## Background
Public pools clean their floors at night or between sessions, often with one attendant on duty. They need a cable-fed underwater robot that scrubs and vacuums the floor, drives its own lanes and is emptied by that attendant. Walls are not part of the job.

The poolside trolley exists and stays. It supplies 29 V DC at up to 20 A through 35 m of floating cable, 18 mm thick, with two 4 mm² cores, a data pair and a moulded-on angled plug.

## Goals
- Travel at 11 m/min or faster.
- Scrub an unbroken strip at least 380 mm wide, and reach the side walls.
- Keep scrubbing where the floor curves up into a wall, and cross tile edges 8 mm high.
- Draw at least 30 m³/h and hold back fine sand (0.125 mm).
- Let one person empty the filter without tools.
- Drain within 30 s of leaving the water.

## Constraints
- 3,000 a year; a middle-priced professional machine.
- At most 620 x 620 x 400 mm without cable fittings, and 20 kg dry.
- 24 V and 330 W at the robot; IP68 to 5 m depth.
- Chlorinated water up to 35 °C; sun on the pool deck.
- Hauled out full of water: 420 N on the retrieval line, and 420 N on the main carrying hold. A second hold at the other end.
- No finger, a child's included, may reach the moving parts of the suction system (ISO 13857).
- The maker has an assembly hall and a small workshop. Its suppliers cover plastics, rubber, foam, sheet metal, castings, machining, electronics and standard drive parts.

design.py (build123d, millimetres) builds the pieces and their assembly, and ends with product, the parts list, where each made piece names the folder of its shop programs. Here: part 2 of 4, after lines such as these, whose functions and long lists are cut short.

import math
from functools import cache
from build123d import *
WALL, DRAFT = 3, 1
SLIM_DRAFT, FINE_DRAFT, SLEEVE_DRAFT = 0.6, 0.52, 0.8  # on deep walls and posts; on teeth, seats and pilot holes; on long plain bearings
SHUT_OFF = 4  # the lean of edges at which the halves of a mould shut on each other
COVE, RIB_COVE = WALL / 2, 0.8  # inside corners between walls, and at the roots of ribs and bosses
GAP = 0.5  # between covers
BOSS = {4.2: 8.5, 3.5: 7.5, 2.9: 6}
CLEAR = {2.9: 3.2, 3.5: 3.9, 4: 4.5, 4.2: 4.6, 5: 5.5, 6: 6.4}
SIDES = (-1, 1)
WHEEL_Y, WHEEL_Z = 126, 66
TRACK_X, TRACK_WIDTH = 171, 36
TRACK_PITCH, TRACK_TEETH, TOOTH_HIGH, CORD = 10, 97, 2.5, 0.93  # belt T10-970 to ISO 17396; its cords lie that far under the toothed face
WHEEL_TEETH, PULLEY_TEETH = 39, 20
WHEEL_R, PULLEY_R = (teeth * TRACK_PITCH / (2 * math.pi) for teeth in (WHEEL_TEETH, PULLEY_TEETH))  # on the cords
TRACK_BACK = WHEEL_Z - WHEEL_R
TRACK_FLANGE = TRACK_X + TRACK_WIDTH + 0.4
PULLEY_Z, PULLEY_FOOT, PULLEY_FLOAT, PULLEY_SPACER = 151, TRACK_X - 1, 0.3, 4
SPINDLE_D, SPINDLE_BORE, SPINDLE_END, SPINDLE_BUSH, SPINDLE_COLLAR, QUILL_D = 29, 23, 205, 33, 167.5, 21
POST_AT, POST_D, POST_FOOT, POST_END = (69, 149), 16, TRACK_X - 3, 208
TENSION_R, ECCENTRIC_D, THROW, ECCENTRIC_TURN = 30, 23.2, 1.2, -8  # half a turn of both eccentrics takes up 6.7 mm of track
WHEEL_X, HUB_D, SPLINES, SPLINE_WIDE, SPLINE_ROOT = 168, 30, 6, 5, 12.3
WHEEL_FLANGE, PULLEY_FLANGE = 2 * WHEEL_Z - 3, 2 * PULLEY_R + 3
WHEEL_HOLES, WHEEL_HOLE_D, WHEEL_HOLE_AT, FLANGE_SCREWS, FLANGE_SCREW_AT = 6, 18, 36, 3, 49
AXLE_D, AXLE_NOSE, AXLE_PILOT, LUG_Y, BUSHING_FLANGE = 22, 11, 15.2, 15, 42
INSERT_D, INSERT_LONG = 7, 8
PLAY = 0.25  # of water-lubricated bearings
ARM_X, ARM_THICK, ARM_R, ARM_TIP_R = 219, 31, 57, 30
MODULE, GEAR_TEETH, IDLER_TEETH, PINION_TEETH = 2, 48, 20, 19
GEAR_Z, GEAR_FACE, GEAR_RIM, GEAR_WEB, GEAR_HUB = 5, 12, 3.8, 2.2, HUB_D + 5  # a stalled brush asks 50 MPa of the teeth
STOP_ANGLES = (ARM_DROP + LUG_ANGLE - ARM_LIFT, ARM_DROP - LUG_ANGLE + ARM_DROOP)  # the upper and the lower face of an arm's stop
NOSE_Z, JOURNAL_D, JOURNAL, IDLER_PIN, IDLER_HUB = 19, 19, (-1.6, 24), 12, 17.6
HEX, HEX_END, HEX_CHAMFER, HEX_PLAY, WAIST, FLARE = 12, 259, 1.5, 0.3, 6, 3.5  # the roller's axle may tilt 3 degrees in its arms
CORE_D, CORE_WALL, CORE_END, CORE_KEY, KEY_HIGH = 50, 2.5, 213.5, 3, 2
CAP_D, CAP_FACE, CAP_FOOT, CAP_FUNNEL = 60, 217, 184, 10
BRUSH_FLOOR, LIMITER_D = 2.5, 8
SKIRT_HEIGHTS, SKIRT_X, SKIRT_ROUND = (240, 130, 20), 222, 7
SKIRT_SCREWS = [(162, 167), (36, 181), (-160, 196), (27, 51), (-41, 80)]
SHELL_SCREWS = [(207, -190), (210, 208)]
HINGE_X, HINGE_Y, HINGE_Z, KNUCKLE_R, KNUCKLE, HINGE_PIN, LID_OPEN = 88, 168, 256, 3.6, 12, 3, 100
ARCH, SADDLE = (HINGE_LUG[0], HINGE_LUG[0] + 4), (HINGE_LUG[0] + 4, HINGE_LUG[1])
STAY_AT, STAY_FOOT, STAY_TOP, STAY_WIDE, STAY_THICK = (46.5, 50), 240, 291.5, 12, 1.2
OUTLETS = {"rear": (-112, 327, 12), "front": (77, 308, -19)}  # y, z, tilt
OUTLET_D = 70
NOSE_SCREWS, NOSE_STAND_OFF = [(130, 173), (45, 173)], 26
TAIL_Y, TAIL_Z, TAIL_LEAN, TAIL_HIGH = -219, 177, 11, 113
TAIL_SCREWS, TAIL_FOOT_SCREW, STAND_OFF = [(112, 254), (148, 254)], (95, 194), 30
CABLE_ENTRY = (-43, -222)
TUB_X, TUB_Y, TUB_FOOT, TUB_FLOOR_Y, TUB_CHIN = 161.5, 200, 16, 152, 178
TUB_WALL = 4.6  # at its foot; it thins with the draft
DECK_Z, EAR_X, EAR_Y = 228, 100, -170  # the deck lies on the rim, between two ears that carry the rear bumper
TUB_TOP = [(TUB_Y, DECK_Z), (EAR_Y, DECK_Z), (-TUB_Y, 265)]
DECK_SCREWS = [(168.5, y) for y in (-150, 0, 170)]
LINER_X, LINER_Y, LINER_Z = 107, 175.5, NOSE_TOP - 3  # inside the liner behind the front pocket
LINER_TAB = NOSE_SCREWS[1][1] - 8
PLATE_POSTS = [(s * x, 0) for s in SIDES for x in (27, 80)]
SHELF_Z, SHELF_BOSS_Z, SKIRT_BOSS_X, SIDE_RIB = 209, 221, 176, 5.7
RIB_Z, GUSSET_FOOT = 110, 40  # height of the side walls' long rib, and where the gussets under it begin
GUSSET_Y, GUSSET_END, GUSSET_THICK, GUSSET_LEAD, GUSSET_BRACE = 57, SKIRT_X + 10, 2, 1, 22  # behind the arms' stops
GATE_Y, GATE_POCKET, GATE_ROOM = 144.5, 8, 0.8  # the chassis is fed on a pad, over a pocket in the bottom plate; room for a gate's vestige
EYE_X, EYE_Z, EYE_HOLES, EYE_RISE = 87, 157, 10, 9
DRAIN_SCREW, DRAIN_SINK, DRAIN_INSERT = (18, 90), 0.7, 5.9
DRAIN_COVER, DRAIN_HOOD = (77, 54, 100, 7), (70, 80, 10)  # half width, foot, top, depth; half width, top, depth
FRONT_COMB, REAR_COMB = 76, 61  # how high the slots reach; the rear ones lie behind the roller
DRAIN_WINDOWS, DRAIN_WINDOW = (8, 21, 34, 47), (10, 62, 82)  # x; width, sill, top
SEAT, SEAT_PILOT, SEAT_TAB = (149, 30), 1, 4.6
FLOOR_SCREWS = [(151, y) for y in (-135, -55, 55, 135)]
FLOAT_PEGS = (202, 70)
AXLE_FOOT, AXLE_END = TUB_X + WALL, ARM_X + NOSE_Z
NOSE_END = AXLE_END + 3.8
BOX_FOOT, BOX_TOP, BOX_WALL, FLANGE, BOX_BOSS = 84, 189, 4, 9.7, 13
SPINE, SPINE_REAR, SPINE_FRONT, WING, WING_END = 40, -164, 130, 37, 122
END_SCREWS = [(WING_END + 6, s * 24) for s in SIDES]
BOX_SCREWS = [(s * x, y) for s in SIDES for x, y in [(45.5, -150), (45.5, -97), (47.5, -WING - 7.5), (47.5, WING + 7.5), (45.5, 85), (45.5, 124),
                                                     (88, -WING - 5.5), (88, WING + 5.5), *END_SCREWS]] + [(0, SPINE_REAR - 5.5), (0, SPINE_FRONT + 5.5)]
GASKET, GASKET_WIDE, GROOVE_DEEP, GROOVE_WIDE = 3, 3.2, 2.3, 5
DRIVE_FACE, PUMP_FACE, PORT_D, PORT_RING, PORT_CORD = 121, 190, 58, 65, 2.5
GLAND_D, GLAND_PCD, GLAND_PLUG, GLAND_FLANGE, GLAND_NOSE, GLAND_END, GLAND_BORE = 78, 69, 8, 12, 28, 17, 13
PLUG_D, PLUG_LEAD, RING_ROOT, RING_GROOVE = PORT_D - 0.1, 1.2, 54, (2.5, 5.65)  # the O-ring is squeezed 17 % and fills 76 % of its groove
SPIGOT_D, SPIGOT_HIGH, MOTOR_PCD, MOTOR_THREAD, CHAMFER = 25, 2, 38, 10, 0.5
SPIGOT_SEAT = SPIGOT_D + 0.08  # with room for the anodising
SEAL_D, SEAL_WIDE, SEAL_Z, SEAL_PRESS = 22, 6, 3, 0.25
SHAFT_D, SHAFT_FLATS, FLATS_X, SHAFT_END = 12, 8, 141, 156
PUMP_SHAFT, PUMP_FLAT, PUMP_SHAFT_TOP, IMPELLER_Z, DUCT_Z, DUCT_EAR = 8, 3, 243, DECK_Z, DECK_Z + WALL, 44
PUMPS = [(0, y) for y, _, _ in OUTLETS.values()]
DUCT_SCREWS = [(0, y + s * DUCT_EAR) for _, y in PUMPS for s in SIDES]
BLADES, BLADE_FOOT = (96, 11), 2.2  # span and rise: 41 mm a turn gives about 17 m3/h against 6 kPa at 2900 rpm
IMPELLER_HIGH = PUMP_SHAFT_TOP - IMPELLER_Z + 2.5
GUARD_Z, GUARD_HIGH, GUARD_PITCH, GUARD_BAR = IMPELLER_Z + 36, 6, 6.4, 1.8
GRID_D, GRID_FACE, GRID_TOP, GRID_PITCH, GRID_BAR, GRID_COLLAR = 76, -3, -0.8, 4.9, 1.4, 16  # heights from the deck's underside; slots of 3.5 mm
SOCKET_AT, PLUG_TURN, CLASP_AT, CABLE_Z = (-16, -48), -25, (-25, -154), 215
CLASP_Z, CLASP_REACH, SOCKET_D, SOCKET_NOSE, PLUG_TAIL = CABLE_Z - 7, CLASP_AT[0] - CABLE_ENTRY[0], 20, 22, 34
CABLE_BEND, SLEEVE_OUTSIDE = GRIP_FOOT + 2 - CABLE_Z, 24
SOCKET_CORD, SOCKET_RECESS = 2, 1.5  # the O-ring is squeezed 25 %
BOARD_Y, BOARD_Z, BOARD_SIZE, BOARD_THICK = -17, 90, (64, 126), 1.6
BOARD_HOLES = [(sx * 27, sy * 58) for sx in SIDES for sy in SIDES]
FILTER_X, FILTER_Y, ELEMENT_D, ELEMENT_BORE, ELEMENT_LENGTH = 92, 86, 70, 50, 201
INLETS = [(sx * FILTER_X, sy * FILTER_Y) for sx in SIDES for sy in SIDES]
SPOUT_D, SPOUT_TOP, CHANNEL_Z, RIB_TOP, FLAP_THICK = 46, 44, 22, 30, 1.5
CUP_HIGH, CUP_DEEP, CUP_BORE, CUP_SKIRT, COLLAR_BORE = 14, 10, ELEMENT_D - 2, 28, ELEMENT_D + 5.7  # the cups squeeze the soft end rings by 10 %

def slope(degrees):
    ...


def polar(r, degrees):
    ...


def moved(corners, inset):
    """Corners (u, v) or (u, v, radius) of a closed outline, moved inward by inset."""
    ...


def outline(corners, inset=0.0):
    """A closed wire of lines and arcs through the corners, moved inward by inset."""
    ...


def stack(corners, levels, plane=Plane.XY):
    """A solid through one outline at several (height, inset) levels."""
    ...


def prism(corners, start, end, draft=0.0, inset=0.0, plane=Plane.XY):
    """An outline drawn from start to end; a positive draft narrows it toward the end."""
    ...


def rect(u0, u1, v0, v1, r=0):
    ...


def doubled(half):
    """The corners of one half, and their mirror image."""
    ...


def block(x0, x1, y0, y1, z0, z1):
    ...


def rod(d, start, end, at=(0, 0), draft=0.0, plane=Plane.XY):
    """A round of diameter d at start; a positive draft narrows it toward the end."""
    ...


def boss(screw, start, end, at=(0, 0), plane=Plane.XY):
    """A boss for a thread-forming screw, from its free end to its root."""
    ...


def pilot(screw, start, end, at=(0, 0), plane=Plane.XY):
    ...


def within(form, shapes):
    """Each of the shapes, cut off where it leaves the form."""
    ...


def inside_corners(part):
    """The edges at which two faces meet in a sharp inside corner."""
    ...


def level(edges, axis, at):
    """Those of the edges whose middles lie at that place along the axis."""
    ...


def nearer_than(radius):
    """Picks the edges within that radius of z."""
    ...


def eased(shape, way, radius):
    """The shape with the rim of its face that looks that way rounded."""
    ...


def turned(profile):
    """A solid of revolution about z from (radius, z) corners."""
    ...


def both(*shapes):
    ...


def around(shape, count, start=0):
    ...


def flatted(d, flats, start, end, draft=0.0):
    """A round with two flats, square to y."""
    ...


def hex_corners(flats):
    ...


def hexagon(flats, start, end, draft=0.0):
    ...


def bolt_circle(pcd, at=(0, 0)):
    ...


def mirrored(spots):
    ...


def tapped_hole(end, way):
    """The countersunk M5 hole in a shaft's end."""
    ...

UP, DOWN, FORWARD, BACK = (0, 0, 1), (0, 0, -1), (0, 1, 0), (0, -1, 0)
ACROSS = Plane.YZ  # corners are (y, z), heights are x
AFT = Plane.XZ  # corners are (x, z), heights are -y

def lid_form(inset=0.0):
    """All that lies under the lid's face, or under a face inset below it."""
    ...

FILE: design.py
def cap_relief(more=0.0):
    """A round groove where an end cap's plug meets its flange, which leaves the core's sharp edge free."""
    root = CORE_D / 2 - CORE_WALL + 0.03
    return turned(moved([(root, CORE_END), (root + 2 * RIB_COVE + 0.1, CORE_END), (root + 2 * RIB_COVE + 0.1, CORE_END + RIB_COVE + 0.1, RIB_COVE),
                         (root, CORE_END + RIB_COVE + 0.1, RIB_COVE)], -more))


def make_end_cap():
    """Its own z is the robot's x. It is pushed into the core, which floods through its four holes."""
    bore, hub_foot = CORE_D - 2 * CORE_WALL, CAP_FOOT + CAP_FUNNEL
    with BuildPart() as cap:
        add([rod(CAP_D, CORE_END, CAP_FACE, draft=DRAFT), rod(bore + 0.06, CORE_END, CORE_END - WALL),
             rod(bore + 0.06, CORE_END - WALL, CAP_FOOT, draft=DRAFT)])
        add(rod(bore - 5, CAP_FOOT, CORE_END, draft=DRAFT), mode=Mode.SUBTRACT)
        add(rod(HEX + 7, CORE_END, CAP_FOOT, draft=SLIM_DRAFT))
        fillet(inside_corners(cap).filter_by(nearer_than(bore / 2 - 1)), COVE)
        add(around(prism(rect(7.5, bore / 2 - 1, -1.2, 1.2), CORE_END, CAP_FOOT + 1.5, SLIM_DRAFT), 4, 45))
        fillet(inside_corners(cap).filter_by(nearer_than(bore / 2 - 1)), RIB_COVE)
        add(around(prism(rect(bore / 2 - 4, bore / 2 + 2, -CORE_KEY / 2, CORE_KEY / 2), CORE_END, CAP_FOOT, -SLIM_DRAFT, -0.1), 2), mode=Mode.SUBTRACT)
        add([cap_relief(), hexagon(HEX + 0.15, CAP_FACE, CAP_FOOT, -FINE_DRAFT), rod(HEX + 4, CAP_FACE, CAP_FACE - 2.2, draft=45),
             rod(bore - 7, CAP_FOOT, hub_foot + 3, draft=45), *around(rod(5.5, CORE_END, CAP_FACE, (14.4, 0), -DRAFT), 4)], mode=Mode.SUBTRACT)
    return cap.part


def make_roller_axle():
    """Drawn hexagon bar. It drives the roller, and its weight presses the brush on the floor."""
    tip, corner = HEX / 2 - 0.5, HEX / 2 - 0.5 + HEX_CHAMFER
    with BuildPart() as axle:
        add(hexagon(HEX, -HEX_END, HEX_END))
        add(turned([(0, -HEX_END), (tip, -HEX_END), (corner, HEX_CHAMFER - HEX_END), (corner, HEX_END - HEX_CHAMFER), (tip, HEX_END), (0, HEX_END)]),
            mode=Mode.INTERSECT)
        add([tapped_hole(s * HEX_END, -s) for s in SIDES], mode=Mode.SUBTRACT)
    return axle.part


def axle_hub():
    """The two journals that turn in an arm's plate and cover; z = 0 at the foot of the teeth."""
    foot, top = (z - GEAR_Z for z in JOURNAL)
    return [rod(JOURNAL_D, GEAR_FACE / 2, end, draft=FINE_DRAFT) for end in (foot, top)]


def axle_bore():
    """A hexagon with a waist, which leads the axle in and lets one arm rise before the other."""
    (foot, top), middle, waist = (z - GEAR_Z for z in JOURNAL), GEAR_FACE / 2, WAIST / 2
    flared = lambda z: (z, -(abs(z - middle) - waist) * slope(FLARE) - 0.03)
    return stack(hex_corners(HEX + HEX_PLAY), [flared(foot), flared(middle - waist), (middle, 0), flared(middle + waist), flared(top)])


def make_roller_bush():
    """Takes the pinion's place in an arm without gears.."""
    with BuildPart() as bush:
        add([*axle_hub(), rod(JOURNAL_D + 7, 0, 2.5, draft=DRAFT), *around(prism(rect(8.5, JOURNAL_D / 2 + 3, -1, 1), 2, GEAR_FACE, DRAFT), 6, 30)])
        add(axle_bore(), mode=Mode.SUBTRACT)
    return bush.part


def gear_outline(teeth, z):
    """Involute teeth with one along x, thinned for backlash and, with rising z, for draft."""
    pitch, less = MODULE * teeth / 2, z * slope(SLIM_DRAFT)
    base, root, tip = pitch * math.cos(math.radians(20)), pitch - 1.25 * MODULE - less, pitch + MODULE - less
    involute = lambda r: math.degrees(math.sqrt(max(r * r / base / base - 1, 0)) - math.acos(min(base / r, 1)))
    half = lambda r: 90 / teeth - math.degrees(0.06 * MODULE / pitch + less / base) + involute(pitch) - involute(r)
    edges = []
    for k in range(teeth):
        spot = lambda r, side, k=k: (*polar(r, 360 * k / teeth + side * half(r)), z)
        start = max(root, base)
        flank = lambda side: Edge.make_three_point_arc(*(spot(r, side) for r in (start, pitch + 0.2, tip)))
        edges += [flank(-1), Edge.make_line(spot(tip, -1), spot(tip, 1)), flank(1), Edge.make_line(spot(root, 1), spot(root, -1, k + 1))]
        edges += [Edge.make_line(spot(root, side), spot(start, side)) for side in SIDES if start > root]
    return Wire(edges)


def spur_gear(teeth):
    """A toothed rim on z = 0, with a web at half its height."""
    hollow = MODULE * (teeth - 2.5) - 2 * GEAR_RIM
    with BuildPart() as gear:
        add(Solid.make_loft([gear_outline(teeth, z) for z in (0, GEAR_FACE)], ruled=True))
        add([rod(hollow, face, (GEAR_FACE + s * GEAR_WEB) / 2, draft=DRAFT) for face, s in ((0, -1), (GEAR_FACE, 1))], mode=Mode.SUBTRACT)
    return gear.part


def splines(start, end, play):
    """Keys that stand in from the wheel gear's bore; they narrow toward start."""
    key = rect(SPLINE_ROOT + play, HUB_D / 2 + 1, play - SPLINE_WIDE / 2, SPLINE_WIDE / 2 - play)
    return around(prism(key, end, start, FINE_DRAFT), SPLINES)


def make_wheel_gear():
    foot, top = WALL + 0.3 - GEAR_Z, NOSE_Z - GEAR_Z - 0.4
    with BuildPart() as gear:
        add([spur_gear(GEAR_TEETH), *(rod(GEAR_HUB, GEAR_FACE / 2, end, draft=DRAFT) for end in (foot, top))])
        add(rod(HUB_D + 0.2, foot, top, draft=FINE_DRAFT).cut(*splines(foot, top, 0.06)), mode=Mode.SUBTRACT)
        add(rod(HUB_D + 1.2, foot, foot + 3.4, draft=45), mode=Mode.SUBTRACT)
    return gear.part


def make_idler():
    with BuildPart() as gear:
        add([spur_gear(IDLER_TEETH), *(rod(IDLER_PIN + 5.6, GEAR_FACE / 2, end, draft=DRAFT) for end in (0, IDLER_HUB))])
        add([rod(IDLER_PIN + PLAY, 0, IDLER_HUB, draft=SLIM_DRAFT), rod(IDLER_PIN + 1.4, 0, 0.8, draft=45)], mode=Mode.SUBTRACT)
    return gear.part


def make_pinion():
    with BuildPart() as gear:
        add([spur_gear(PINION_TEETH), *axle_hub()])
        add(axle_bore(), mode=Mode.SUBTRACT)
    return gear.part


# ---- Track drive; the pieces' own z is the robot's x

TENSION_Y, TENSION_Z = (at + throw for at, throw in zip(POST_AT, polar(THROW, ECCENTRIC_TURN)))
# The line of the track's cords, anticlockwise in (y, z): centre and radius, negative where its back is wrapped
TRACK_PATH = [(Vector(WHEEL_Y, WHEEL_Z), WHEEL_R), (Vector(TENSION_Y, TENSION_Z), -TENSION_R - TRACK_BACK), (Vector(0, PULLEY_Z), PULLEY_R),
              (Vector(-TENSION_Y, TENSION_Z), -TENSION_R - TRACK_BACK), (Vector(-WHEEL_Y, WHEEL_Z), WHEEL_R)]


@cache
def track_wraps():
    """For each wheel: centre, radius, the angles at which the track meets and leaves it, and the length run up to there; and the whole length."""
    pairs = list(zip(TRACK_PATH, TRACK_PATH[1:] + TRACK_PATH[:1]))
    normals = [math.degrees(math.atan2((b - a).Y, (b - a).X) - math.acos((r - s) / (b - a).length)) for (a, r), (b, s) in pairs]
    wraps, run = [], 0
    for k, ((a, r), (b, s)) in enumerate(pairs):
        turn = (normals[k] - normals[k - 1]) % 360 - 360 * (r < 0)
        wraps.append((a, r, normals[k - 1], normals[k - 1] + turn, run))
        run += r * math.radians(turn) + math.sqrt((b - a).length ** 2 - (r - s) ** 2)
    return wraps, run


FITTED_PITCH = track_wraps()[1] / TRACK_TEETH


def on_track(run, out):
    """The point that far along the track and that far outside its cords."""
    centre, r, meets, leaves, start = [wrap for wrap in track_wraps()[0] if wrap[4] <= run][-1]
    wrapped = min(run - start, r * math.radians(leaves - meets))
    angle = meets + math.degrees(wrapped / r)
    return centre + Vector(*polar(r + out, angle)) + Vector(*polar(run - start - wrapped, angle + 90))


def tooth_phase(k):
    """The angle in (y, z) of a tooth of the k-th wheel that lies in a gap of the track."""
    _, r, meets, leaves, start = track_wraps()[0][k]
    gap = round((start + r * math.radians(leaves - meets) / 2) / FITTED_PITCH) * FITTED_PITCH
    return meets + math.degrees((gap - start) / r)


def track_line(out):
    arcs = [[centre + Vector(*polar(r + out, a)) for a in (meets, (meets + leaves) / 2, leaves)] for centre, r, meets, leaves, _ in track_wraps()[0]]
    return Wire([edge for arc, following in zip(arcs, arcs[1:] + arcs[:1])
                 for edge in (Edge.make_three_point_arc(*arc), Edge.make_line(arc[2], following[0]))])


def make_track():
    """A bought toothed belt, as it lies on its wheels."""
    tooth = [(-2.9, 0.7 - CORD), (-1.75, -CORD - TOOTH_HIGH), (1.75, -CORD - TOOTH_HIGH), (2.9, 0.7 - CORD)]
    with BuildPart() as track:
        with BuildSketch():
            add(Face(track_line(TRACK_BACK), [track_line(-CORD)]))
            add([Face(Wire.make_polygon([on_track((k + 0.5) * FITTED_PITCH + u, out) for u, out in tooth[::-1]])) for k in range(TRACK_TEETH)])
        extrude(amount=TRACK_WIDTH, dir=(0, 0, 1))
    return track.part


TAPER = TRACK_WIDTH / 2 * slope(FINE_DRAFT)  # drafted treads have their true size in the middle of the track


def cog_root(r):
    return r - CORD - TOOTH_HIGH - 0.3


def cogs(teeth, r):
    """The large end of a wheel for the T10 belt, with a tooth along x."""
    tip, root = r - CORD + TAPER, cog_root(r)
    return [polar(reach, 360 * k / teeth + math.degrees(half / reach)) for k in range(teeth)
            for reach, half in ((root, -2.6), (tip, -1.7), (tip, 1.7), (root, 2.6))]


def wheel_holes(start, end):
    return around(rod(WHEEL_HOLE_D, start, end, (WHEEL_HOLE_AT, 0)), WHEEL_HOLES, 180 / WHEEL_HOLES)


FLANGE_HOLES = [polar(FLANGE_SCREW_AT, 360 * k / FLANGE_SCREWS) for k in range(FLANGE_SCREWS)]


def make_wheel():
    face, root, end = TRACK_FLANGE, cog_root(WHEEL_R), AXLE_END - 0.5
    with BuildPart() as wheel:
        add([rod(WHEEL_FLANGE, TRACK_X - 0.4, WHEEL_X), prism(cogs(WHEEL_TEETH, WHEEL_R), TRACK_X - 0.4, face, FINE_DRAFT)])
        add(rod(2 * root - 4.6, WHEEL_X, face - WALL, draft=FINE_DRAFT), mode=Mode.SUBTRACT)
        add([rod(HUB_D - 1.5, face - 1, AXLE_FOOT + 0.4, draft=FINE_DRAFT), rod(HUB_D + 0.06, face, end - 1.2, draft=FINE_DRAFT),
             rod(HUB_D - 0.6, end - 1.2, end, draft=35)])
        fillet(level(inside_corners(wheel), Axis.Z, face - WALL).sort_by(SortBy.LENGTH)[-1], COVE)
        add([*around(prism(rect(HUB_D / 2 - 2, root - 1.5, -1.1, 1.1), face - 1, WHEEL_X + 12, FINE_DRAFT), WHEEL_HOLES),
             *(boss(3.5, face - 13, face - 1, at) for at in FLANGE_HOLES)])
        fillet(inside_corners(wheel).filter_by(nearer_than(root - 1)).filter_by_position(Axis.Z, WHEEL_X, face + 1), RIB_COVE)
        add([rod(AXLE_D + PLAY, AXLE_FOOT, AXLE_END, draft=SLIM_DRAFT), rod(AXLE_D + 2, AXLE_FOOT, AXLE_FOOT + 1.6, draft=35),
             *splines(ARM_X + WALL + 0.2, AXLE_END, -0.06), *wheel_holes(face - WALL, face),
             *(pilot(3.5, face, face - 11.5, at) for at in FLANGE_HOLES)], mode=Mode.SUBTRACT)
    return wheel.part


def make_wheel_flange():
    """Keeps the track on the wheel in a skid turn."""
    start, end = TRACK_FLANGE, TRACK_FLANGE + WALL
    with BuildPart() as flange:
        add(rod(WHEEL_FLANGE, start, end, draft=DRAFT))
        add([rod(HUB_D + PLAY + 0.1, start, end, draft=DRAFT), rod(HUB_D + 2 * RIB_COVE + 0.2, start, start + RIB_COVE + 0.2, draft=45),
             *wheel_holes(start, end), *(rod(CLEAR[3.5], start, end, at) for at in FLANGE_HOLES)], mode=Mode.SUBTRACT)
    return flange.part


def make_wheel_bushing():
    """The wheel and the arm turn on it."""
    with BuildPart() as bushing:
        add([rod(BUSHING_FLANGE, TUB_X, AXLE_FOOT), rod(AXLE_D, AXLE_FOOT, AXLE_END + 0.2, draft=SLIM_DRAFT),
             rod(AXLE_NOSE, AXLE_END, NOSE_END, draft=SLIM_DRAFT)])
        add([rod(4.4, TUB_X, TUB_X - 3, (s * LUG_Y, 0), DRAFT) for s in SIDES])
        add([rod(AXLE_PILOT + 0.3, TUB_X, AXLE_END - 3, draft=SLIM_DRAFT), rod(CLEAR[5], AXLE_END - 3, NOSE_END, draft=SLIM_DRAFT)], mode=Mode.SUBTRACT)
        fillet(inside_corners(bushing).filter_by_position(Axis.Z, AXLE_FOOT - 1, AXLE_END - 1), RIB_COVE)
    return bushing.part


def make_spindle_bush():
    """The pulley turns on it, lubricated by the water."""
    with BuildPart() as bush:
        add([rod(SPINDLE_BUSH + 7, SPINDLE_COLLAR, PULLEY_FOOT - 0.3), rod(SPINDLE_BUSH, SPINDLE_COLLAR, TRACK_FLANGE - COVE - 0.3, draft=SLEEVE_DRAFT),
             rod(SPINDLE_BUSH + 1, SPINDLE_COLLAR, TUB_X + COVE, draft=DRAFT)])
        add([rod(SPINDLE_D + 0.15, TUB_X, TRACK_FLANGE, draft=FINE_DRAFT),
             *around(prism(rect(10, 20, -1.5, 1.5), TUB_X, TUB_X + SIDE_RIB, DRAFT), 4)], mode=Mode.SUBTRACT)
    return bush.part


PULLEY_FLOOR = (SHAFT_END + 2 * PULLEY_FLOAT, SHAFT_END + PULLEY_SPACER - 2 * PULLEY_FLOAT)


def make_drive_pulley():
    """The spindle takes the track's pull. A quill reaches back through it and floats on the gearmotor's flats, which give torque only.."""
    web, root, (under, over) = TRACK_FLANGE, cog_root(PULLEY_R), PULLEY_FLOOR
    with BuildPart() as pulley:
        add([prism(cogs(PULLEY_TEETH, PULLEY_R), web, PULLEY_FOOT, FINE_DRAFT), rod(PULLEY_FLANGE, web, web + WALL)])
        add(rod(2 * root - 4.6, PULLEY_FOOT, web, draft=SLEEVE_DRAFT), mode=Mode.SUBTRACT)
        add(rod(SPINDLE_BUSH + 5.4, web, PULLEY_FOOT, draft=SLEEVE_DRAFT))
        add([rod(SPINDLE_BUSH + PLAY, PULLEY_FOOT, web, draft=SLEEVE_DRAFT), rod(SPINDLE_BUSH + 1.6, PULLEY_FOOT, PULLEY_FOOT + 1.2, draft=35)],
            mode=Mode.SUBTRACT)
        add(rod(QUILL_D, under, web, draft=-FINE_DRAFT))
        fillet(inside_corners(pulley).filter_by(nearer_than(root - 1)), COVE)
        add(around(prism(rect(SPINDLE_BUSH / 2 + 1.5, root - 1.8, -1.1, 1.1), web, PULLEY_FOOT + 6, FINE_DRAFT), 5))
        fillet(inside_corners(pulley).filter_by(nearer_than(root - 1)), RIB_COVE)
        add(flatted(SHAFT_D + 8, SHAFT_FLATS + 8.6, under, FLATS_X + 0.6, DRAFT))
        add([rod(QUILL_D - 5, over, web + WALL, draft=-FINE_DRAFT), rod(LIMITER_D + 4 * PULLEY_FLOAT, under, over),
             flatted(SHAFT_D + 2 * PULLEY_FLOAT, SHAFT_FLATS + PULLEY_FLOAT, under, FLATS_X, -FINE_DRAFT),
             flatted(SHAFT_D + 2.6, SHAFT_FLATS + 2.3, FLATS_X + 0.6, FLATS_X + 1.8, 45)], mode=Mode.SUBTRACT)
    return pulley.part


def make_tension_roller():
    start, end = POST_FOOT + 0.3, POST_END - 0.3
    with BuildPart() as roller:
        add(rod(2 * (TENSION_R + TAPER), end, start, draft=FINE_DRAFT))
        add(rod(2 * TENSION_R - 4.6, end, start + WALL, draft=DRAFT), mode=Mode.SUBTRACT)
        add(rod(ECCENTRIC_D + 5.6, start + 1, end, draft=SLEEVE_DRAFT))
        fillet(inside_corners(roller), COVE)
        add(around(prism(rect(ECCENTRIC_D / 2 + 1.5, TENSION_R - 1.5, -1, 1), start + 1, end - 8, FINE_DRAFT), 6))
        fillet(inside_corners(roller), RIB_COVE)
        add(rod(ECCENTRIC_D + PLAY, end, start, draft=SLEEVE_DRAFT), mode=Mode.SUBTRACT)
    return roller.part


def make_eccentric():
    """A tension roller turns on it. It is set by a 17 mm spanner, and its bolt clamps it on the end of the post.."""
    cap = POST_END + WALL
    with BuildPart() as sleeve:
        add([rod(ECCENTRIC_D, POST_END, POST_FOOT + 0.3, (THROW, 0), SLEEVE_DRAFT), rod(ECCENTRIC_D + 7, POST_END, cap, (THROW, 0), DRAFT),
             hexagon(17, cap, cap + 5, DRAFT)])
        add([rod(POST_D + 0.2, POST_FOOT, POST_END, draft=SLIM_DRAFT), rod(CLEAR[5], POST_END, cap), rod(11.5, cap, cap + 5, draft=-DRAFT)],
            mode=Mode.SUBTRACT)
    return sleeve.part


# ---- Chassis

def tub_inside(z):
    """The x of the side wall's inner face at that height."""
    return TUB_X - TUB_WALL + (z - TUB_FOOT) * slope(0.55)


def end_inside(z):
    """The y of the upper end walls' inner faces."""
    return TUB_Y - 4 + (z - 140) * slope(0.55)


def chin_inside(z):
    return TUB_CHIN - 3.6 + (z - 48) * slope(DRAFT)


def tub_room():
    corners = [(TUB_FLOOR_Y - 4.5, TUB_FOOT), (chin_inside(49), 49, 26), (chin_inside(107), 107, 23), (end_inside(141), 141, 17),
               (end_inside(320), 320),
               (-end_inside(320), 320), (-end_inside(141), 141, 17), (-182.6, 106, 33), (-178.6, 61, 57), (4.5 - TUB_FLOOR_Y, TUB_FOOT)]
    half, _, top, _ = DRAIN_COVER
    behind_drain = stack(rect(-half - 4, half + 4, -200, -chin_inside(49), 2), [(30, -19 * slope(DRAFT)), (top + 4, (top - 45) * slope(DRAFT))])
    sides = prism(doubled([(tub_inside(0), 0), (tub_inside(330), 330)]), -220, 220, plane=AFT)
    room = (prism(corners, -170, 170, plane=ACROSS) & sides).solid()
    return room.fillet(COVE, [edge for edge in room.edges() if abs(edge.center().X) > 1 and TUB_FOOT + 1 < edge.center().Z < 319]) - behind_drain


def drain_holes():
    """Windows and screw holes in both end walls, and the flat recess for the rear cover."""
    (half, foot, top, _), (wide, sill, lintel) = DRAIN_COVER, DRAIN_WINDOW
    holes = both(*(prism(rect(x - wide / 2, x + wide / 2, sill, lintel, 2), -TUB_CHIN, -TUB_CHIN + 6, 2, plane=AFT) for x in DRAIN_WINDOWS),
                 rod(DRAIN_INSERT - 0.06, -TUB_CHIN, -170, DRAIN_SCREW, FINE_DRAFT, AFT))
    return [*holes, *(hole.mirror(AFT) for hole in holes), prism(rect(-half, half, foot - 6, top, 4.5), TUB_CHIN, TUB_Y - 6, -2, -GAP, AFT)]


def end_notches():
    """In the end walls: room for the front bumper's pocket, for the deck between the ears, and for the cable's sleeve."""
    x, r = CABLE_ENTRY[0], SLEEVE_OUTSIDE / 2 - 0.4
    cable = [(x - r, DECK_Z - 15.6, r - 0.2), (x + r, DECK_Z - 15.6, r - 0.2), (x + r + 0.2, DECK_Z + 1), (x - r - 0.2, DECK_Z + 1)]
    return [prism(doubled([(LINER_X, LINER_Z), (LINER_X + 1.5, 320)]), -180, -TUB_Y, plane=AFT),
            prism(doubled([(EAR_X, DECK_Z), (EAR_X + 1.5, 320)]), 180, TUB_Y, plane=AFT), prism(cable, 180, TUB_Y, plane=AFT)]


def seat_cores():
    return both(*(rod(8, TUB_FOOT, BOX_FOOT - 17, (SEAT[0], s * SEAT[1]), SLIM_DRAFT) for s in SIDES))


def ear_ribs():
    """Behind one ear: a grid that leads the pull of the carrying grip from the stand-offs into the side wall and the ledge."""
    (inner, z), (outer, _) = TAIL_SCREWS
    deep = TUB_Y + STAND_OFF - 3
    profile = prism([(-TUB_Y + 1, TAIL_Z - 2), (TAIL_Y + 3, TAIL_Z - 2), (-deep, z - 30), (-deep, z + 4), (-TUB_Y + 1, z + 6)], 0, TUB_X, plane=ACROSS)
    ribs = [*(rect(x - 1.3, x + 1.3, TAIL_Z - 3, z) for x in (inner, outer, TUB_X - 1.6)),
            *(rect(inner, TUB_X - 1, v - 1.3, v + 1.3) for v in (z, z - 36))]
    with BuildPart() as ear:
        add([block(EAR_X + 3, TUB_X + 0.6, -TUB_Y, 1 - TUB_Y, TAIL_Z - 6, z + 8),
             *(prism(rib, TUB_Y - 1, deep + 1, SLIM_DRAFT, plane=AFT) & profile for rib in ribs),
             *(rod(9.5, TUB_Y + STAND_OFF, TUB_Y, at, -SLIM_DRAFT, AFT) for at in TAIL_SCREWS)])
        fillet(level(inside_corners(ear), Axis.Y, -TUB_Y), RIB_COVE)
    return ear.part


def stop_gusset(end):
    """Its tip lies in the hollow of an arm's stop, and leads the push of a stalled brush past the skirt's screws into the wall.."""
    y, half = end * GUSSET_Y, GUSSET_THICK / 2
    top, foot = (WHEEL_Z + (WHEEL_Y - GUSSET_Y - half) * slope(angle) + s * (WALL + GAP) for angle, s in zip(STOP_ANGLES, SIDES))
    neck, lead = SKIRT_X - 1, GUSSET_END - GUSSET_LEAD
    taper = (lead - neck) * slope(DRAFT)
    lower, upper = ([(TUB_X, root), (TUB_X + SIDE_RIB, root + s * SIDE_RIB * slope(DRAFT)), (neck, tip), (lead, tip + s * taper),
                     (GUSSET_END, tip + s * (taper + GUSSET_LEAD))] for root, tip, s in ((GUSSET_FOOT, foot, 1), (RIB_Z, top, -1)))
    with BuildPart() as gusset:
        add(prism(rect(y - half, y + half, TUB_FOOT, SHELF_Z), GUSSET_END, TUB_X, -FINE_DRAFT, plane=ACROSS))
        add(prism([*lower, *upper[::-1]], -WHEEL_Y, WHEEL_Y, plane=AFT), mode=Mode.INTERSECT)
        # a brace keeps the tip from sliding off the stop's slanted faces
        add(prism(rect(-WHEEL_Y, WHEEL_Y, WHEEL_Z - half, WHEEL_Z + half), neck, TUB_X, -FINE_DRAFT, plane=ACROSS)
            & prism([(TUB_X, y), (neck, y), (TUB_X, y - end * GUSSET_BRACE)], GUSSET_FOOT, RIB_Z))
        add(block(TUB_X - 1, TUB_X, y - GUSSET_BRACE - WALL, y + GUSSET_BRACE + WALL, GUSSET_FOOT - WALL, RIB_Z + WALL))
        fillet(inside_corners(gusset), RIB_COVE)
    return gusset.part


def side_ribs(corners):
    """The face of the right wall: the pulley's spindle and the roller posts on crossed ribs, ribs against the suction, and skirt bosses."""
    spindle, *posts = (Plane((0, y, z), (0, 1, 1), (1, 0, 0)) for y, z in ((0, PULLEY_Z), *mirrored([POST_AT])))
    ribs = [*((rect(y - 1.3, y + 1.3, RIB_Z, SHELF_Z - 2, 1.2), SIDE_RIB) for y in (-POST_AT[0], 0, POST_AT[0])),
            *((rect(y - 1.3, y + 1.3, TUB_FOOT + 6, SHELF_Z - 2, 1.2), SIDE_RIB - 0.2) for y in (-92, 92)),
            (rect(-175, 175, RIB_Z - 1.3, RIB_Z + 1.3, 1.2), SIDE_RIB - 0.4), (rect(-92, 92, PULLEY_Z - 1.3, PULLEY_Z + 1.3, 1.2), SIDE_RIB - 0.6)]
    with BuildPart() as face:
        add([prism(corners, TUB_X - 1, TUB_X, inset=0.5, plane=ACROSS), rod(SPINDLE_D, TUB_X, SPINDLE_END, draft=FINE_DRAFT, plane=spindle),
             *(rod(POST_D + 0.14, TUB_X, POST_END, draft=SLIM_DRAFT, plane=at) for at in posts),
             *(rod(ECCENTRIC_D + 7, TUB_X, POST_FOOT, draft=DRAFT, plane=at) - rod(ECCENTRIC_D + 2.4, TUB_X, POST_FOOT, draft=-DRAFT, plane=at)
               for at in posts),
             *(prism(rib, TUB_X, TUB_X + high, DRAFT, plane=ACROSS) for rib, high in ribs),
             *(boss(3.5, SKIRT_BOSS_X, TUB_X, at, ACROSS) for at in SKIRT_SCREWS)])
        fillet(level(inside_corners(face), Axis.X, TUB_X), RIB_COVE)
    return face.part

def make_chassis():
    corners = [(TUB_FLOOR_Y, TUB_FOOT), (TUB_CHIN, 48, 30), (TUB_CHIN, 106, 20), (TUB_Y, 140, 20), *TUB_TOP, (-TUB_Y, 140, 20), (-186, 105, 30),
               (-182, 60, 60), (-TUB_FLOOR_Y, TUB_FOOT)]
    wheels, posts, spindle = mirrored([(WHEEL_Y, WHEEL_Z)]), mirrored([POST_AT]), (0, PULLEY_Z)
    ribs, ear, gussets = side_ribs(corners), ear_ribs(), [stop_gusset(end) for end in SIDES]
    with BuildPart() as chassis:
        add(prism(corners, -TUB_X, TUB_X, plane=ACROSS))
        # shelves over the tracks, the walls above them, and the wings and ledge under the rear bumper
        add(both(prism([(TUB_X - 1, SHELF_Z - 3.5), (SKIRT_X - 1, SHELF_Z - 2.6), (SKIRT_X - 1, SHELF_Z), (TUB_X - 1, SHELF_Z)], -215, TUB_Y,
                       plane=AFT),
                 prism([(TUB_X - 1, SHELF_Z), (TUB_X + 1.2, SHELF_Z), (TUB_X + 0.3, 300), (TUB_X - 1, 300)], -TUB_Y, TUB_Y,
                       plane=AFT) & prism(corners, 150, 170, plane=ACROSS),
                 prism(rect(-TUB_Y - 2, 3.6 - TUB_Y, 151, SHELF_Z - 1), TUB_X - 1, SKIRT_X - 1, SLIM_DRAFT, plane=ACROSS)
                 & block(0, SKIRT_X, -TUB_Y, 0, 0, SHELF_Z)))
        fillet([edge for edge in inside_corners(chassis) if edge.length > 20 and edge.center().Z < SHELF_Z + 1], COVE)
        add(prism(rect(1 - SKIRT_X, SKIRT_X - 1, TAIL_Z - 3.5, TAIL_Z - GAP), TUB_Y, -TAIL_Y, SLIM_DRAFT, plane=AFT))
        fillet(level(inside_corners(chassis), Axis.Y, -TUB_Y), COVE)
        add(both(block(EYE_X - 6, EYE_X + 6, -TUB_Y - 3, -TUB_Y, EYE_Z, TAIL_Z - 3.5)), mode=Mode.SUBTRACT)  # flat seats for the rope eyes
        add(both(ribs, ear, *(rod(AXLE_PILOT, TUB_X, TUB_X + 5, at, DRAFT, ACROSS) for at in wheels)))
        add(both(*gussets))
        add(tub_room(), mode=Mode.SUBTRACT)
        add(end_notches(), mode=Mode.SUBTRACT)
        add(both(rod(SPINDLE_BORE, TUB_X - TUB_WALL, SPINDLE_END, spindle, -FINE_DRAFT, ACROSS),
                 *(rod(POST_D - 5, POST_END, TUB_X + 1, at, FINE_DRAFT, ACROSS) for at in posts),
                 *(rod(INSERT_D - 0.2, TUB_X - TUB_WALL - 1, TUB_X + 6, at, -FINE_DRAFT, ACROSS) for at in posts + wheels),
                 *(rod(4.6, TUB_X, 150, (y + s * LUG_Y, z), SLIM_DRAFT, ACROSS) for y, z in wheels for s in SIDES),
                 *(pilot(3.5, SKIRT_BOSS_X, TUB_X - 1, at, ACROSS) for at in SKIRT_SCREWS)), mode=Mode.SUBTRACT)
        # on the shelves: bosses for the shell and the deck, and pegs for the floats
        pegs = [(FLOAT_PEGS[0], s * FLOAT_PEGS[1]) for s in SIDES]
        add(both(*(boss(4.2, SHELF_BOSS_Z, SHELF_Z, at) for at in SHELL_SCREWS), *(boss(3.5, DECK_Z, SHELF_Z, at) for at in DECK_SCREWS),
                 *(rod(14, SHELF_Z, SHELF_Z + 20, at, DRAFT) - rod(10, SHELF_Z + 20, SHELF_Z, at, DRAFT) for at in pegs)))
        add(both(*(pilot(4.2, SHELF_BOSS_Z, SHELF_Z - 4, at) for at in SHELL_SCREWS),
                 *(pilot(3.5, DECK_Z, SHELF_Z, at) for at in DECK_SCREWS)), mode=Mode.SUBTRACT)
        fillet([edge for edge in level(inside_corners(chassis), Axis.Z, SHELF_Z) if abs(edge.center().X) > SKIRT_BOSS_X], RIB_COVE)
        # inside: a pad for the gate, seats of the motor unit, and bosses for the bottom plate
        add(prism(rect(-4, 4, 1 - TUB_FLOOR_Y, 4 - GATE_Y, 3), TUB_FOOT, TUB_FOOT + 4, DRAFT))
        seats, seat_top = [(SEAT[0], s * SEAT[1]) for s in SIDES], BOX_FOOT + SEAT_PILOT
        add(both(*(rod(12.6, TUB_FOOT, BOX_FOOT - 14, at, SLIM_DRAFT) for at in seats), *(boss(4.2, seat_top, BOX_FOOT - 14, at) for at in seats),
                 *(boss(4.2, TUB_FOOT + 16, TUB_FOOT, at) for at in FLOOR_SCREWS),
                 *(prism(rect(x + 3, TUB_X - 2, y - 1.5, y + 1.5), TUB_FOOT, TUB_FOOT + high, 0.55)
                   for spots, high in ((seats, 52), (FLOOR_SCREWS, 15)) for x, y in spots)))
        add([*seat_cores(), *both(*(pilot(4.2, seat_top, BOX_FOOT - 18, at) for at in seats),
                                  *(pilot(4.2, TUB_FOOT, TUB_FOOT + 16, at) for at in FLOOR_SCREWS))], mode=Mode.SUBTRACT)
        # through the end walls: bumper screws, rope eyes, drains
        rear = [TAIL_FOOT_SCREW, *((EYE_X, EYE_Z + s * EYE_HOLES) for s in SIDES)]
        stand_offs = [*((TUB_Y, STAND_OFF, at) for at in TAIL_SCREWS), *((-TUB_Y, -NOSE_STAND_OFF, at) for at in NOSE_SCREWS)]
        add(both(*(rod(9.5, -TUB_Y - NOSE_STAND_OFF, -TUB_Y, at, -SLIM_DRAFT, AFT) for at in NOSE_SCREWS)))
        add([*drain_holes(), *both(*(rod(CLEAR[4.2], wall * 0.97, wall + reach, at, -SLIM_DRAFT, AFT) for wall, reach, at in stand_offs),
                                   *(rod(CLEAR[4.2], TUB_Y, 190, at, SLIM_DRAFT, AFT) for at in rear))], mode=Mode.SUBTRACT)
    return chassis.part


def make_deck():
    """Shuts the tub, so that the pumps draw their water through the filters.."""
    top, side, end = DECK_Z + WALL, tub_inside(DECK_Z) - 0.4, 0.4 - end_inside(DECK_Z)
    plan = [(EAR_X - 0.4, -TUB_Y), (EAR_X - 0.4, end), (side, end, 2), (side, EAR_Y + GAP), (TUB_X + 1, EAR_Y + GAP), (TUB_X + 1, TUB_Y),
            (LINER_X, TUB_Y), (LINER_X, LINER_Y)]
    lip = rect(1 - side, side - 1, end + 1, LINER_Y - WALL - 1, 4)
    r = SLEEVE_OUTSIDE / 2 - 0.4
    cable = [(CABLE_ENTRY[0] + x, *rest) for x, *rest in doubled([(r, -TUB_Y - 2), (r, -191, 15), (4, -177, 4)])]
    with BuildPart() as deck:
        add([prism(doubled(plan), DECK_Z, top, DRAFT),
             *both(*(prism(rect(TUB_X - 6, x + 4.5, y - 5, y + 5, 4), DECK_Z, top, DRAFT) for x, y in DECK_SCREWS))])
        # below: a lip that steadies the walls, two ribs, and a collar for each filter
        add([prism(lip, DECK_Z, DECK_Z - 6, DRAFT) - prism(lip, DECK_Z, DECK_Z - 6, -DRAFT, 2.2),
             *(prism(rect(2 - side, side - 2, y - 1.2, y + 1.2), DECK_Z, DECK_Z - 14, DRAFT) for y in (-16, 16)),
             *(rod(COLLAR_BORE + 4.8, DECK_Z, DECK_Z - 7, at, DRAFT) for at in INLETS)])
        # above: bosses for the lid's stays, and props under the hinges
        add(both(boss(4.2, STAY_FOOT, top, STAY_AT),
                 prism(rect(SADDLE[0], SADDLE[1] - 0.2, HINGE_Y - 4, HINGE_Y + 3), top, HINGE_Z - KNUCKLE_R - 0.5, DRAFT)))
        fillet(inside_corners(deck).filter_by(Plane.XY), RIB_COVE)
        add([*(rod(COLLAR_BORE, DECK_Z - 7, top, at, -SLIM_DRAFT) for at in INLETS), *(rod(COLLAR_BORE + 2, top, top - 2, at, 30) for at in INLETS),
             *(rod(OUTLET_D + 1, top, DECK_Z, at, -15) for at in PUMPS), prism(cable, DECK_Z - 7, top, -DRAFT),
             *(rod(CLEAR[3.5], DECK_Z, top, at) for at in DUCT_SCREWS),
             *both(pilot(3.5, STAY_FOOT, DECK_Z, STAY_AT), *(rod(CLEAR[3.5], DECK_Z, top, at) for at in DECK_SCREWS))], mode=Mode.SUBTRACT)
    return deck.part


def liner_form(wall):
    """The room behind the front pocket, with a wall round it."""
    return eased(prism(rect(-LINER_X, LINER_X, LINER_Y, 230, 3), DECK_Z, LINER_Z - wall, DRAFT, -wall), DOWN, COVE + wall)


def in_front_wall():
    """All that lies forward of the tub's room, at the height of the liner."""
    return prism([(end_inside(150) - 0.02, 150), (240, 150), (240, 240), (end_inside(240) - 0.02, 240)], -120, 120, plane=ACROSS)


def make_pocket_liner():
    """Shuts the notch that the front bumper's pocket needs."""
    x, z = NOSE_SCREWS[1]
    foot, top = LINER_TAB, LINER_Z - 2
    tab = [(TUB_Y, foot), (TUB_Y, top), (end_inside(top) - WALL - 0.3, top), (end_inside(foot) - WALL + 0.2, foot)]
    with BuildPart() as liner:
        add([liner_form(WALL), prism(tab, -x - 12, x + 12, plane=ACROSS) & prism(rect(-x - 11, x + 11, 180, 210), top, foot, DRAFT)])
        fillet(inside_corners(liner), COVE)
        add([liner_form(0), in_front_wall(),
             *both(prism([(x - 2.5, foot - 1), (x + 2.5, foot - 1), (x + 2.3, z + 2.3, 2.2), (x - 2.3, z + 2.3, 2.2)], -180, -TUB_Y,
                         plane=AFT))], mode=Mode.SUBTRACT)
    return liner.part


def plate_posts(d, top):
    return [rod(d, TUB_FOOT - WALL, top, at, SLIM_DRAFT) for at in PLATE_POSTS]


def suction_slots(wall):
    return [eased(prism(rect(-140, 140, y - 25, y + 25, 22), TUB_FOOT - WALL - 1 + wall, CHANNEL_Z + wall, 10, -wall), UP, COVE)
            for y in (-FILTER_Y, FILTER_Y)]


def gate_pockets(more=0.0):
    """One at each end, so that the plate fits either way round."""
    return [rod(GATE_POCKET + more, TUB_FOOT, TUB_FOOT - GATE_ROOM - more, (0, s * GATE_Y), 30) for s in SIDES]


def make_bottom_plate():
    with BuildPart() as plate:
        add(prism(rect(-TUB_X, TUB_X, -TUB_FLOOR_Y, TUB_FLOOR_Y, 4), TUB_FOOT, TUB_FOOT - WALL, 10))
        add([*suction_slots(WALL), *(rod(SPOUT_D, CHANNEL_Z + 1, SPOUT_TOP, at, SLIM_DRAFT) for at in INLETS)])
        # posts that lean on the motor unit when the suction lifts the plate, and ribs
        add(plate_posts(14.6, BOX_FOOT - BOX_WALL - GAP))
        fillet(inside_corners(plate), COVE)
        add([*(prism(rect(x - 1.1, x + 1.1, -138, 138, 1), TUB_FOOT, RIB_TOP + 1, DRAFT) for x in (-128, -55, 0, 55, 128)),
             prism(rect(-138, 138, -1.1, 1.1, 1), TUB_FOOT, RIB_TOP, DRAFT)])
        fillet(inside_corners(plate), RIB_COVE)
        add([*plate_posts(10, BOX_FOOT - BOX_WALL - GAP - 2.5),
             *(rod(SPOUT_D - 3, CHANNEL_Z, CHANNEL_Z + 3.5, at, 25) for at in INLETS)], mode=Mode.SUBTRACT)
        add([*suction_slots(0), *(rod(SPOUT_D - 5.2, CHANNEL_Z, SPOUT_TOP, at, SLIM_DRAFT) for at in INLETS)], mode=Mode.SUBTRACT)
        add([*gate_pockets(), *both(*(rod(CLEAR[4.2], 0, 20, at) for at in FLOOR_SCREWS))], mode=Mode.SUBTRACT)
    return plate.part


def drain_form(inset):
    """The cover, with a hood in which the flap swings; or the room inset within them."""
    (half, foot, top, deep), (hood_half, hood_top, hood_deep) = DRAIN_COVER, DRAIN_HOOD
    return stack(rect(-half, half, foot, top, 4.5), [(-TUB_CHIN, inset), (-TUB_CHIN - 1.8, inset + 0.03), (-TUB_CHIN - deep + inset, 1.8 + 0.7 * inset)],
                 AFT) + prism(rect(-hood_half, hood_half, foot + 0.3, hood_top, 3), -TUB_CHIN, -TUB_CHIN - hood_deep + inset, SHUT_OFF if inset else 2,
                              inset, AFT)


def drain_cover(comb_top):
    """Its comb runs on through the lower wall, where the open flap can't cover it."""
    (_, foot, _, deep), (x, z) = DRAIN_COVER, DRAIN_SCREW
    with BuildPart() as cover:
        add(drain_form(0))
        add(drain_form(2), mode=Mode.SUBTRACT)
        add(both(rod(8, -TUB_CHIN - FLAP_THICK + 0.2, -TUB_CHIN - deep + 1, (x, z), -2, AFT)))
        fillet(inside_corners(cover).filter_by_position(Axis.Y, TUB_CHIN + 4, TUB_CHIN + 9), RIB_COVE)
        comb = [prism(rect(u - 2.1, u + 2.1, foot - 2, comb_top, 1), -TUB_CHIN - 1.6, -TUB_CHIN - 12, -DRAFT, plane=AFT) for u in range(-63, 64, 7)]
        add([*comb, *both(prism(rect(x + 14, x + 26, z - 6, z - 1), -TUB_CHIN - 3, -TUB_CHIN - 9, plane=AFT),
                          rod(CLEAR[4], -TUB_CHIN, -TUB_CHIN - 9, (x, z), SLIM_DRAFT, AFT),
                          rod(8.6, DRAIN_SINK - TUB_CHIN - deep, -TUB_CHIN - 9, (x, z), -3, AFT))], mode=Mode.SUBTRACT)
    return cover.part


def make_drain_cover():
    return drain_cover(FRONT_COMB)


def make_rear_drain_cover():
    return drain_cover(REAR_COMB)


DRAIN_FLAP = rect(-57, 57, -31.5, 5.5, 3)


def make_drain_flap():
    """Suction holds it on the drain windows."""
    with BuildPart() as flap:
        with BuildSketch():
            add(Face(outline(DRAIN_FLAP)))
            with GridLocations(2 * DRAIN_SCREW[0], 0, 2, 1):
                Circle(CLEAR[4] / 2, mode=Mode.SUBTRACT)
        extrude(amount=FLAP_THICK)
    return flap.part


def make_inner_float():
    with BuildPart() as foam:
        add(prism(rect(-28, 28, -160, 160, 10), 0, 56, 2))
        add(prism([(95, 57), (165, 34), (165, 57)], -40, 40, plane=ACROSS), mode=Mode.SUBTRACT)
        add([rod(13.6, 0, 22, (0, s * FLOAT_PEGS[1]), DRAFT) for s in SIDES], mode=Mode.SUBTRACT)
    return foam.part


# ---- Sealed motor unit

def box_plan():
    """The outside of the box's wall at its flange: a spine for the pumps and two wings for the gearmotors."""
    return doubled([(SPINE, SPINE_REAR, 9), (SPINE, -WING, 12), (WING_END, -WING, 7), (WING_END, WING, 7), (SPINE, WING, 12), (SPINE, SPINE_FRONT, 9)])


def box_room():
    plan = [(x, y, max(r, 9)) for x, y, r in box_plan()]
    return eased(prism(plan, BOX_FOOT, BOX_TOP - BOX_WALL, DRAFT, BOX_WALL), UP, BOX_WALL / 2)


def port_ring(face, at, plane):
    """The ring that a gland plugs, with its four bosses."""
    mouth = face + GLAND_PLUG
    return [rod(PORT_RING, mouth, face - 3.5, at, -SLIM_DRAFT, plane), *(boss(3.5, mouth, face - 3.5, hole, plane) for hole in bolt_circle(GLAND_PCD, at))]


def port_holes(face, at, plane):
    mouth = face + GLAND_PLUG
    return [rod(PORT_D + 0.22, mouth, face - 6, at, FINE_DRAFT, plane), rod(PORT_D + 1.2, mouth, mouth - 1.6, at, 20, plane),
            *(pilot(3.5, mouth, mouth - 10, hole, plane) for hole in bolt_circle(GLAND_PCD, at))]


def duct_boss_cores(more=0.0):
    return [rod(4 + more, BOX_TOP - BOX_WALL - 2, DECK_Z - 15 + more, at, SLIM_DRAFT) for at in DUCT_SCREWS]


def lug_cores(more=0.0):
    return both(*(prism(rect(WING_END + 0.7, WING_END + 2.7, y - 1.8, y + 1.8, 0.8), BOX_FOOT, BOX_FOOT + BOX_BOSS - 2.5 + more, DRAFT, -more)
                  for _, y in END_SCREWS))


def make_motor_box():
    flange_top, (seat_x, seat_y) = BOX_FOOT + BOX_WALL, SEAT
    # the end walls come off slides, so their tabs and screw lugs are drafted along x
    lugs = [*(prism(rect(s * seat_y - 7, s * seat_y + 7, 70, BOX_FOOT + SEAT_TAB + 0.3), WING_END - 2, seat_x + 6, FINE_DRAFT, plane=ACROSS) for s in SIDES),
            *(prism(rect(y - 4, y + 4, 70, BOX_FOOT + BOX_BOSS, 2), WING_END - 2, WING_END + FLANGE, DRAFT, plane=ACROSS) for _, y in END_SCREWS)]
    with BuildPart() as box:
        add([prism(box_plan(), BOX_FOOT, BOX_TOP, DRAFT),
             stack(box_plan(), [(BOX_FOOT, -FLANGE), (flange_top - 0.3, -FLANGE + 0.06), (flange_top, 1)])])
        fillet(inside_corners(box), COVE)
        add(both(*within(block(0, 200, -60, 60, BOX_FOOT, BOX_TOP), lugs)))
        add([boss(3.5, BOX_FOOT + BOX_BOSS, BOX_FOOT + 1, (x, y)) for x, y in BOX_SCREWS if abs(x) < WING_END])
        add([*both(*port_ring(DRIVE_FACE, (0, PULLEY_Z), ACROSS)), *(part for at in PUMPS for part in port_ring(PUMP_FACE, at, Plane.XY))])
        add([*(boss(3.5, DECK_Z, BOX_TOP, at) for at in DUCT_SCREWS), boss(3.5, CLASP_Z, BOX_TOP, CLASP_AT)])
        fillet(inside_corners(box).filter_by_position(Axis.Z, BOX_TOP - 0.1, PUMP_FACE + GLAND_PLUG), COVE)
        add(box_room(), mode=Mode.SUBTRACT)
        add([*both(*port_holes(DRIVE_FACE, (0, PULLEY_Z), ACROSS)), *(hole for at in PUMPS for hole in port_holes(PUMP_FACE, at, Plane.XY))],
            mode=Mode.SUBTRACT)
        add([*(pilot(3.5, BOX_FOOT, BOX_FOOT + BOX_BOSS - 2, at) for at in BOX_SCREWS),
             *(pilot(3.5, DECK_Z, DECK_Z - 12, at) for at in DUCT_SCREWS), *duct_boss_cores(), *lug_cores(), pilot(3.5, CLASP_Z, BOX_TOP, CLASP_AT),
             rod(SOCKET_D + 0.3, BOX_TOP, BOX_TOP - 5, SOCKET_AT, DRAFT),
             rod(SOCKET_D + 2.6 * SOCKET_CORD, BOX_TOP, BOX_TOP - SOCKET_RECESS, SOCKET_AT, DRAFT)], mode=Mode.SUBTRACT)
        # a groove under each tab finds its seat, and sets the shafts in line with the spindles
        groove = lambda y: rect(seat_x - 6, seat_x + 8, y - BOSS[4.2] / 2 - 0.1, y + BOSS[4.2] / 2 + 0.1)
        add(both(*(prism(groove(s * seat_y), BOX_FOOT + SEAT_PILOT, BOX_FOOT, -20) for s in SIDES),
                 *(rod(CLEAR[4.2], BOX_FOOT, flange_top + 2, (seat_x, s * seat_y), SLIM_DRAFT) for s in SIDES)), mode=Mode.SUBTRACT)
    return box.part


# Half sections of the gland as (radius, z), from the motor's face outward: its outside, and its bore
GLAND_OUTSIDE = [(PLUG_D / 2 - PLUG_LEAD / 2, 0), (PLUG_D / 2, PLUG_LEAD), (PLUG_D / 2, GLAND_PLUG), (GLAND_D / 2, GLAND_PLUG),
                 (GLAND_D / 2, GLAND_FLANGE - CHAMFER), (GLAND_D / 2 - CHAMFER, GLAND_FLANGE), (GLAND_NOSE / 2, GLAND_FLANGE),
                 (GLAND_NOSE / 2, GLAND_END - CHAMFER), (GLAND_NOSE / 2 - CHAMFER, GLAND_END)]
GLAND_INSIDE = [(SPIGOT_SEAT / 2 + CHAMFER, 0), (SPIGOT_SEAT / 2, CHAMFER), (SPIGOT_SEAT / 2, SEAL_Z - 0.8), (SEAL_D / 2 + 0.3, SEAL_Z - 0.8),
                (SEAL_D / 2, SEAL_Z), (SEAL_D / 2, SEAL_Z + 2 * SEAL_WIDE), (GLAND_BORE / 2, SEAL_Z + 2 * SEAL_WIDE), (GLAND_BORE / 2, GLAND_END)]
GLAND_HOLES = [(CLEAR[4], MOTOR_PCD), (CLEAR[3.5], GLAND_PCD)]


def make_gland():
    """Centres a motor by its spigot, holds its two shaft seals in the same bore, and leads its heat into the water."""
    with BuildPart() as gland:
        with BuildSketch(AFT):
            add(Face(outline([*GLAND_OUTSIDE, *GLAND_INSIDE[::-1]])))
            add(Face(outline(rect(RING_ROOT / 2, PORT_D / 2, *RING_GROOVE))), mode=Mode.SUBTRACT)
        revolve(axis=Axis.Z)
        add([rod(d, 0, GLAND_FLANGE, at) for d, pcd in GLAND_HOLES for at in bolt_circle(pcd)], mode=Mode.SUBTRACT)
    return gland.part


def gasket_band(width, start, end, draft=0.0):
    """A band that runs under the middle of the box's wall."""
    return prism(box_plan(), start, end, draft, (BOX_WALL - width) / 2) - prism(box_plan(), start, end, -draft, (BOX_WALL + width) / 2)


def make_box_cover():
    foot = BOX_FOOT - BOX_WALL
    with BuildPart() as cover:
        add([prism(box_plan(), BOX_FOOT, foot, DRAFT, -FLANGE), gasket_band(GROOVE_WIDE + 1, foot, foot - 1.5, 15)])
        add([prism(rect(-SPINE + 3, SPINE - 3, y - 1.2, y + 1.2), foot, foot - 7, 2) for y in range(-135, 120, 30)])
        add([prism(rect(x - 1.2, x + 1.2, 3 - WING, WING - 3), foot, foot - 7, 2) for x in (-95, -65, 65, 95)])
        add([boss(2.9, BOARD_Z, BOX_FOOT, (x, BOARD_Y + y)) for x, y in BOARD_HOLES])
        add([gasket_band(GROOVE_WIDE, BOX_FOOT, BOX_FOOT - GROOVE_DEEP, 3),
             *(rod(CLEAR[3.5], BOX_FOOT, foot - 2, at, SLIM_DRAFT) for at in BOX_SCREWS),
             *(pilot(2.9, BOARD_Z, foot + 1.5, (x, BOARD_Y + y)) for x, y in BOARD_HOLES)], mode=Mode.SUBTRACT)
    return cover.part


def make_box_gasket():
    with BuildPart() as gasket:
        add(gasket_band(GASKET_WIDE, 0, GASKET))
    return gasket.part


def vane(radii, span, rise, thick, foot=None):
    """A screw surface from z = 0, span degrees wide; with foot, all that lies under its middle, between leaning ends."""
    sections = []
    for k in range(5):
        z = rise * k / 4
        low, high = (z - thick / 2, z + thick / 2) if foot is None else (foot, z)
        lean = 0 if foot is None else slope(SHUT_OFF)
        sections.append(Rot(0, 0, span * (k / 4 - 0.5)) * Wire.make_polygon([(r, (high - h) * lean, h) for r, h in rect(*radii, low, high)]))
    return Solid.make_loft(sections)


def under_vanes(span, rise, z):
    """The parting of a piece with three vanes."""
    return [Pos(0, 0, z - rise * (121 / span - 1) / 2) * shape for shape in around(vane((0.8, 60), 121, rise * 121 / span, 0, -45), 3)]


def parted_rod(d, high, under, draft):
    """A round from z = 0 that is drafted both ways from a winding parting."""
    return [rod(d, 0, high, draft=draft).cut(*under), *(rod(d, high, 0, draft=draft) & shape for shape in under)]


def make_impeller():
    span, rise = BLADES
    with BuildPart() as impeller:
        add([rod(12, 0, IMPELLER_HIGH), *parted_rod(13.3, IMPELLER_HIGH, under_vanes(span, rise, BLADE_FOOT), DRAFT)])
        add(around(Pos(0, 0, BLADE_FOOT) * vane((5.5, OUTLET_D / 2 - 1.2), span, rise, 2.6), 3))
        add([rod(PUMP_SHAFT + 0.02, IMPELLER_HIGH - 2.5, 0, draft=-FINE_DRAFT) - prism(rect(-9, 9, PUMP_FLAT + 0.02, 9), IMPELLER_HIGH - 2.5, 0, FINE_DRAFT),
             rod(CLEAR[4], 0, IMPELLER_HIGH)], mode=Mode.SUBTRACT)
    return impeller.part


def make_intake_grid():
    """Keeps a hand in the tub off an impeller and its shaft. It stands on the gland, under the deck, and two bosses of the motor box steady it."""
    foot, rim, end = PUMP_FACE + GLAND_END - DECK_Z, -0.2, DUCT_EAR + 6.5
    with BuildPart() as grid:
        add([rod(GRID_D, GRID_FACE, rim, draft=DRAFT), prism(rect(-6.5, 6.5, -end, end, 6), GRID_FACE, rim, DRAFT)])
        add(rod(GRID_D - 4, GRID_FACE, rim, draft=-DRAFT), mode=Mode.SUBTRACT)
        add([*(rod(d, GRID_FACE, GRID_TOP, draft=DRAFT) - rod(d - 2 * GRID_BAR, GRID_FACE, GRID_TOP, draft=-DRAFT)
               for d in (GRID_COLLAR + 2 * GRID_PITCH * k for k in range(1, 6))),
             *around(prism(rect(7, GRID_D / 2 - 1, -GRID_BAR / 2, GRID_BAR / 2), GRID_FACE, GRID_TOP, DRAFT), 8, 22.5),
             *(rod(GRID_COLLAR, GRID_FACE, z, draft=SLIM_DRAFT) for z in (GRID_TOP, foot))])
        add([rod(PUMP_SHAFT + 3, foot, GRID_TOP, draft=SLIM_DRAFT),
             *(rod(BOSS[3.5] + 0.5, GRID_FACE, rim, (0, s * DUCT_EAR), -DRAFT) for s in SIDES)], mode=Mode.SUBTRACT)
    return grid.part


def outlet_duct(name):
    """A tube round the impeller that ends just under the lid, with bars against fingers."""
    y, z, _ = OUTLETS[name]
    bore = OUTLET_D + 0.5
    lines = [y + (k + 0.5) * GUARD_PITCH for k in range(-5, 5)]
    bars = [prism(corners, GUARD_Z, GUARD_Z + high, DRAFT) for high, corners in
            [*((GUARD_HIGH, rect(-40, 40, v - GUARD_BAR / 2, v + GUARD_BAR / 2)) for v in lines),
             *((GUARD_HIGH - 1, rect(s * 12 - GUARD_BAR / 2, s * 12 + GUARD_BAR / 2, y - 40, y + 40)) for s in SIDES)]]
    with BuildPart() as duct:
        add([rod(OUTLET_D + 8, DUCT_Z, z + 20, (0, y), 0.7), prism(rect(-9, 9, y - DUCT_EAR - 5, y + DUCT_EAR + 5, 5), DUCT_Z, DUCT_Z + WALL, DRAFT)])
        add(Pos(0, 0, -0.6) * lid_form(WALL), mode=Mode.INTERSECT)
        add([*(rod(bore, GUARD_Z, end, (0, y), -0.7) for end in (DUCT_Z, z + 20)),
             *(rod(CLEAR[3.5], DUCT_Z, DUCT_Z + WALL, (0, y + s * DUCT_EAR)) for s in SIDES)], mode=Mode.SUBTRACT)
        add([bar & rod(bore + 3, GUARD_Z, z, (0, y)) for bar in bars])
    return duct.part


def make_rear_duct():
    return outlet_duct("rear")


def make_front_duct():
    return outlet_duct("front")
